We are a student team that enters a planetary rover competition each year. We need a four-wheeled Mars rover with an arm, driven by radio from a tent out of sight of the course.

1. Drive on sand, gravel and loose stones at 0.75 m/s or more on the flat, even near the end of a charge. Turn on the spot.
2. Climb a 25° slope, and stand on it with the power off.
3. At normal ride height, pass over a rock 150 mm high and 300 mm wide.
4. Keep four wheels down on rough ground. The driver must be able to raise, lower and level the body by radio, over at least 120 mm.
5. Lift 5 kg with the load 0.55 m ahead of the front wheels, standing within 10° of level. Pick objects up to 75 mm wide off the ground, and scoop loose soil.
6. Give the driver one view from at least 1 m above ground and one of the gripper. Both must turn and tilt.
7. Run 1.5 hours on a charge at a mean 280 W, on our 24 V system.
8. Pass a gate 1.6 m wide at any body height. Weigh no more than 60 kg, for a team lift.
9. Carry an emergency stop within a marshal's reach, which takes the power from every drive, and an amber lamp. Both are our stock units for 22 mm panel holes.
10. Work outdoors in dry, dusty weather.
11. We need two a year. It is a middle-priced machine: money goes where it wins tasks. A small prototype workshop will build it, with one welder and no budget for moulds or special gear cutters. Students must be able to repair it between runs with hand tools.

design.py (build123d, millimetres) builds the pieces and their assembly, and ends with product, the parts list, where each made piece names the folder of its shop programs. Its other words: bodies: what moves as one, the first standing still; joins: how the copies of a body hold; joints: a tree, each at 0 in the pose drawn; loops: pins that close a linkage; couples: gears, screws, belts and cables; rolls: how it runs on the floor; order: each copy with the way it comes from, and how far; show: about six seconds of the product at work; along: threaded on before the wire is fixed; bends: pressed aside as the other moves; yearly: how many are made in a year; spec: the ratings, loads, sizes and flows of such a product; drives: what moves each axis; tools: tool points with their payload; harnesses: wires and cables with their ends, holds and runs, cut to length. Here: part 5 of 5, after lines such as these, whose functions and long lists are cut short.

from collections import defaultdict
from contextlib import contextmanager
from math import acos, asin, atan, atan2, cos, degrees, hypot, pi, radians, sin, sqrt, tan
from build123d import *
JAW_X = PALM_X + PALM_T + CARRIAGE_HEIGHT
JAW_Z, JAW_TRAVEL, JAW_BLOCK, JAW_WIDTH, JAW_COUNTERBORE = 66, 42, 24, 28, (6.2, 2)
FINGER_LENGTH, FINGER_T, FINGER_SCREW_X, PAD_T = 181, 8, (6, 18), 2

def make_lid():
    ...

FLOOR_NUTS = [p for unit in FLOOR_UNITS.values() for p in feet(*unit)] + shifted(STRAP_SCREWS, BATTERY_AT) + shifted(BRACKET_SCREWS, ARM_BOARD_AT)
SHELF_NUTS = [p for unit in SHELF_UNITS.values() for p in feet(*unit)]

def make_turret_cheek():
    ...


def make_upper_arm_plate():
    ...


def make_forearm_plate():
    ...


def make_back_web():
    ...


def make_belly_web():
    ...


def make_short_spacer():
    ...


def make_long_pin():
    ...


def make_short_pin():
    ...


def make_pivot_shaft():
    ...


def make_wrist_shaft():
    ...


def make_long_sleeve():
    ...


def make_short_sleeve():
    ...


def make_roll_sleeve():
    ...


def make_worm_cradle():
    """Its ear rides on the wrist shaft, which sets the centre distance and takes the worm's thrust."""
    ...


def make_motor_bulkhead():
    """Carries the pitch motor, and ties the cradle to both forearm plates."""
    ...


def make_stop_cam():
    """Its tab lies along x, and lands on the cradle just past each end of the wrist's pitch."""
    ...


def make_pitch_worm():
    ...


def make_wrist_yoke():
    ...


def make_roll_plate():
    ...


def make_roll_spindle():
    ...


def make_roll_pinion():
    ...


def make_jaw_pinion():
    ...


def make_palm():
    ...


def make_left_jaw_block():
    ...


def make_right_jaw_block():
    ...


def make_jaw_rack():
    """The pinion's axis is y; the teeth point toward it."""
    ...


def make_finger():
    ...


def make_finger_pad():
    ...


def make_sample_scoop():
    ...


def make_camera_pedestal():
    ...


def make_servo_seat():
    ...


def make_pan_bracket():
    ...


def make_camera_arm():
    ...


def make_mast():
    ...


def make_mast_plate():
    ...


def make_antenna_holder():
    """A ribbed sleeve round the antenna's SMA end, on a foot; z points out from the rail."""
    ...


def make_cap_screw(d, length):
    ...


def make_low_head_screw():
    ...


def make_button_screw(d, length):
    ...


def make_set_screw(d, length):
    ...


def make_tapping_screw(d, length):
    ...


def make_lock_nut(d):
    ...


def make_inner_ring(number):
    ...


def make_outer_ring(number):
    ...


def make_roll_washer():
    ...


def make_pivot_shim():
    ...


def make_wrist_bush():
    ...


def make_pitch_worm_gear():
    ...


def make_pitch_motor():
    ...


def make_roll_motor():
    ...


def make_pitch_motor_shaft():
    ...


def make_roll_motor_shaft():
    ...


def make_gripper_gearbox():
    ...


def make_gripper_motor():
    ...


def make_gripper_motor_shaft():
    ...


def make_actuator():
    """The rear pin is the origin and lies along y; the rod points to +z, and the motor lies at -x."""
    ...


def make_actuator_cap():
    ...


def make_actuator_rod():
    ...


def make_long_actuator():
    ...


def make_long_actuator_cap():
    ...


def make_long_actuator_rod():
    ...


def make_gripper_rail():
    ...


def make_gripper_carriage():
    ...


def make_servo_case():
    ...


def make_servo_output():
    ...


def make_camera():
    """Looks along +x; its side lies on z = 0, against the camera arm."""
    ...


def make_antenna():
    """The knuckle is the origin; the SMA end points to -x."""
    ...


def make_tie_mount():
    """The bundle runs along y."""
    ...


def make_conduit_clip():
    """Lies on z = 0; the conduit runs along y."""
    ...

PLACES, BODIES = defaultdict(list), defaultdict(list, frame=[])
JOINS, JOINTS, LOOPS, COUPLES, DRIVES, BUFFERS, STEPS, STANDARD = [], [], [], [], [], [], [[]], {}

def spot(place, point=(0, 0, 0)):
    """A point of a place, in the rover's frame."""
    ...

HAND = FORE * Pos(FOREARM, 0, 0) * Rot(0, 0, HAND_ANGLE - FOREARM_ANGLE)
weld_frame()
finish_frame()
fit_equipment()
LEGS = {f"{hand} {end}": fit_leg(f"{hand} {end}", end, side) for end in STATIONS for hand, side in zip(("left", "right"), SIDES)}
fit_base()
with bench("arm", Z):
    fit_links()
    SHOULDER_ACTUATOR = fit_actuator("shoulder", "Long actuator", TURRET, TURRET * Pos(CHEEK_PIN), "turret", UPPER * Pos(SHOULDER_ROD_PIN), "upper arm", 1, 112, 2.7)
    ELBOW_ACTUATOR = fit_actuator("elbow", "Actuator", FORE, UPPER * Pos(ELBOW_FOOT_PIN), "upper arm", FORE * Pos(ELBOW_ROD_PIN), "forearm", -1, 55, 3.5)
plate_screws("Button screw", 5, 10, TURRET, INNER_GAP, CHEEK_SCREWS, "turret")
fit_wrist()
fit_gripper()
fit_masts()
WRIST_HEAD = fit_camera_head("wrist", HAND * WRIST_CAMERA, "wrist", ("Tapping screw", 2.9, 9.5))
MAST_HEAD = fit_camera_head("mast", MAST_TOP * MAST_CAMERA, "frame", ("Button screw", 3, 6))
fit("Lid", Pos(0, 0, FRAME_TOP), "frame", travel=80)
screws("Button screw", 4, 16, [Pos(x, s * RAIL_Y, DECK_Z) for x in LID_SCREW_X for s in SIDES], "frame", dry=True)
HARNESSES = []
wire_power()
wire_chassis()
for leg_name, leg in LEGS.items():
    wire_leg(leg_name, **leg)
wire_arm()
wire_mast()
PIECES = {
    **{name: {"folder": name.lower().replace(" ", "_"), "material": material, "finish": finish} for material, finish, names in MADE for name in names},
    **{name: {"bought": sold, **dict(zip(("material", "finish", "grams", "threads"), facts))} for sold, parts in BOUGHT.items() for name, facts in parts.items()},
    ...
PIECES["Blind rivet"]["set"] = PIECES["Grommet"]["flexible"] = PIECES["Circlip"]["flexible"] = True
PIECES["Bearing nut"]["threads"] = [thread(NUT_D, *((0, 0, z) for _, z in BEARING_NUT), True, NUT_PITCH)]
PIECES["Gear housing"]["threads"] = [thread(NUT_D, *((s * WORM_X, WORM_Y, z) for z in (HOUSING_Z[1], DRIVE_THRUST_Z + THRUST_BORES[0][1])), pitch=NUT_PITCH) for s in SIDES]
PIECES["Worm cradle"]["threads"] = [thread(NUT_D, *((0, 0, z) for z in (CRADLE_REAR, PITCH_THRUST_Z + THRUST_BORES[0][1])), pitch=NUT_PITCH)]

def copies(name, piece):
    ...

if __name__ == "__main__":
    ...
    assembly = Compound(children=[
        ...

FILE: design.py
        *copies("Pivot shaft", make_pivot_shaft()),  # Pivot shaft
        *copies("Turret cheek", make_turret_cheek()),  # Turret cheek
        *copies("Conduit clip", make_conduit_clip()),  # Conduit clip
        *copies("Button screw M3x5, thread lock", make_button_screw(3, 5)),  # Button screw M3x5, thread lock
        *copies("Short spacer", make_short_spacer()),  # Short spacer
        *copies("Pivot shim", make_pivot_shim()),  # Pivot shim
        *copies("Upper arm plate", make_upper_arm_plate()),  # Upper arm plate
        *copies("Back web", make_back_web()),  # Back web
        *copies("Forearm plate", make_forearm_plate()),  # Forearm plate
        *copies("Button screw M3x6, thread lock", make_button_screw(3, 6)),  # Button screw M3x6, thread lock
        *copies("Long actuator", make_long_actuator()),  # Long actuator
        *copies("Long actuator cap", make_long_actuator_cap()),  # Long actuator cap
        *copies("Long actuator rod", make_long_actuator_rod()),  # Long actuator rod
        *copies("Short pin", make_short_pin()),  # Short pin
        *copies("Short sleeve", make_short_sleeve()),  # Short sleeve
        *copies("Long pin", make_long_pin()),  # Long pin
        *copies("Long sleeve", make_long_sleeve()),  # Long sleeve
        *copies("Button screw M6x12, thread lock", make_button_screw(6, 12)),  # Button screw M6x12, thread lock
        *copies("Low head screw", make_low_head_screw()),  # Low head screw
        *copies("Actuator", make_actuator()),  # Actuator
        *copies("Actuator cap", make_actuator_cap()),  # Actuator cap
        *copies("Actuator rod", make_actuator_rod()),  # Actuator rod
        *copies("Button screw M5x10, thread lock", make_button_screw(5, 10)),  # Button screw M5x10, thread lock
        *copies("Wrist yoke", make_wrist_yoke()),  # Wrist yoke
        *copies("Wrist bush", make_wrist_bush()),  # Wrist bush
        *copies("Stop cam", make_stop_cam()),  # Stop cam
        *copies("Pitch worm gear", make_pitch_worm_gear()),  # Pitch worm gear
        *copies("Wrist shaft", make_wrist_shaft()),  # Wrist shaft
        *copies("Worm cradle", make_worm_cradle()),  # Worm cradle
        *copies("Bearing 608 inner ring", make_inner_ring("608")),  # Bearing 608 inner ring
        *copies("Bearing 608 outer ring", make_outer_ring("608")),  # Bearing 608 outer ring
        *copies("Pitch worm", make_pitch_worm()),  # Pitch worm
        *copies("Motor bulkhead", make_motor_bulkhead()),  # Motor bulkhead
        *copies("Pitch motor", make_pitch_motor()),  # Pitch motor
        *copies("Pitch motor shaft", make_pitch_motor_shaft()),  # Pitch motor shaft
        *copies("Cap screw M3x10, thread lock", make_cap_screw(3, 10)),  # Cap screw M3x10, thread lock
        *copies("Roll plate", make_roll_plate()),  # Roll plate
        *copies("Roll motor", make_roll_motor()),  # Roll motor
        *copies("Roll motor shaft", make_roll_motor_shaft()),  # Roll motor shaft
        *copies("Roll pinion", make_roll_pinion()),  # Roll pinion
        *copies("Set screw M4x4, thread lock", make_set_screw(4, 4)),  # Set screw M4x4, thread lock
        *copies("Cap screw M4x6, thread lock", make_cap_screw(4, 6)),  # Cap screw M4x6, thread lock
        *copies("Roll spindle", make_roll_spindle()),  # Roll spindle
        *copies("Cap screw M4x10, thread lock", make_cap_screw(4, 10)),  # Cap screw M4x10, thread lock
        *copies("Roll sleeve", make_roll_sleeve()),  # Roll sleeve
        *copies("Roll washer", make_roll_washer()),  # Roll washer
        *copies("Belly web", make_belly_web()),  # Belly web
        *copies("Palm", make_palm()),  # Palm
        *copies("Gripper gearbox", make_gripper_gearbox()),  # Gripper gearbox
        *copies("Gripper motor", make_gripper_motor()),  # Gripper motor
        *copies("Gripper motor shaft", make_gripper_motor_shaft()),  # Gripper motor shaft
        *copies("Button screw M3x8, thread lock", make_button_screw(3, 8)),  # Button screw M3x8, thread lock
        *copies("Gripper rail", make_gripper_rail()),  # Gripper rail
        *copies("Gripper carriage", make_gripper_carriage()),  # Gripper carriage
        *copies("Cap screw M3x12, thread lock", make_cap_screw(3, 12)),  # Cap screw M3x12, thread lock
        *copies("Left jaw block", make_left_jaw_block()),  # Left jaw block
        *copies("Cap screw M3x25", make_cap_screw(3, 25)),  # Cap screw M3x25
        *copies("Finger", make_finger()),  # Finger
        *copies("Cap screw M4x35", make_cap_screw(4, 35)),  # Cap screw M4x35
        *copies("Finger pad", make_finger_pad()),  # Finger pad
        *copies("Jaw rack", make_jaw_rack()),  # Jaw rack
        *copies("Right jaw block", make_right_jaw_block()),  # Right jaw block
        *copies("Jaw pinion", make_jaw_pinion()),  # Jaw pinion
        *copies("Set screw M3x4, thread lock", make_set_screw(3, 4)),  # Set screw M3x4, thread lock
        *copies("Sample scoop", make_sample_scoop()),  # Sample scoop
        *copies("Camera pedestal", make_camera_pedestal()),  # Camera pedestal
        *copies("Cap screw M4x12", make_cap_screw(4, 12)),  # Cap screw M4x12
        *copies("Mast", make_mast()),  # Mast
        *copies("Mast plate", make_mast_plate()),  # Mast plate
        *copies("Lock nut M4", make_lock_nut(4)),  # Lock nut M4
        *copies("Antenna holder", make_antenna_holder()),  # Antenna holder
        *copies("Antenna", make_antenna()),  # Antenna
        *copies("Button screw M4x16", make_button_screw(4, 16)),  # Button screw M4x16
        *copies("Servo seat", make_servo_seat()),  # Servo seat
        *copies("Tapping screw 2.9x9.5", make_tapping_screw(2.9, 9.5)),  # Tapping screw 2.9x9.5
        *copies("Servo case", make_servo_case()),  # Servo case
        *copies("Servo output", make_servo_output()),  # Servo output
        *copies("Tapping screw 2.2x6.5", make_tapping_screw(2.2, 6.5)),  # Tapping screw 2.2x6.5
        *copies("Pan bracket", make_pan_bracket()),  # Pan bracket
        *copies("Cap screw M2x5", make_cap_screw(2, 5)),  # Cap screw M2x5
        *copies("Camera arm", make_camera_arm()),  # Camera arm
        *copies("Camera", make_camera()),  # Camera
        *copies("Cap screw M2x8", make_cap_screw(2, 8)),  # Cap screw M2x8
        *copies("Lid", make_lid()),  # Lid
        *copies("Tie mount", make_tie_mount()),  # Tie mount
    ])

product = {
    "name": "Four-wheeled skid-steered Mars rover with arm",
    "yearly": 2,  # a student team's competition rover
    "pieces": PIECES,
    "bodies": dict(BODIES),
    "joins": JOINS,
    "joints": JOINTS,
    "loops": LOOPS,
    "couples": COUPLES,
    "drives": DRIVES,
    "bends": BUFFERS,
    "tools": [{"on": "Finger-2", "at": spot(HAND, (JAW_X + FINGER_LENGTH - 50, 8, JAW_TRAVEL + PAD_T)), "payload_kg": 5}],
    "rolls": {"along": [-1, 0, 0], "wheels": [[f"{name} wheel", leg["tyre"]] for name, leg in LEGS.items()]},
    "harnesses": HARNESSES,
    "order": STEPS[0],
    "show": [
        {"move": {"roll": 400, "mast camera pan": 40}, "seconds": 1.2},
        {"light": True, "seconds": 0.2},
        {"move": {"shoulder": -33, "elbow": -35, "wrist pitch": 12, "mast camera pan": 0, "mast camera tilt": -20, **{f"{name} leg": 9 for name in LEGS}}, "seconds": 1.5},
        {"move": {"grip": 30, "wrist camera tilt": -15}, "seconds": 0.5},
        {"move": {"shoulder": 27, "elbow": -25, "wrist pitch": 0, **{f"{name} leg": 0 for name in LEGS}}, "seconds": 1.2},
        {"move": {"base": 70, "wrist roll": 90, "wrist camera pan": 30}, "seconds": 1.2},
        {"move": {"grip": 0}, "seconds": 0.5},
    ],
    "spec": {"grams": 47000, "volts": 24, "watts": 280, "run_hours": 1.5, "use": "vehicle, outdoor"},
}
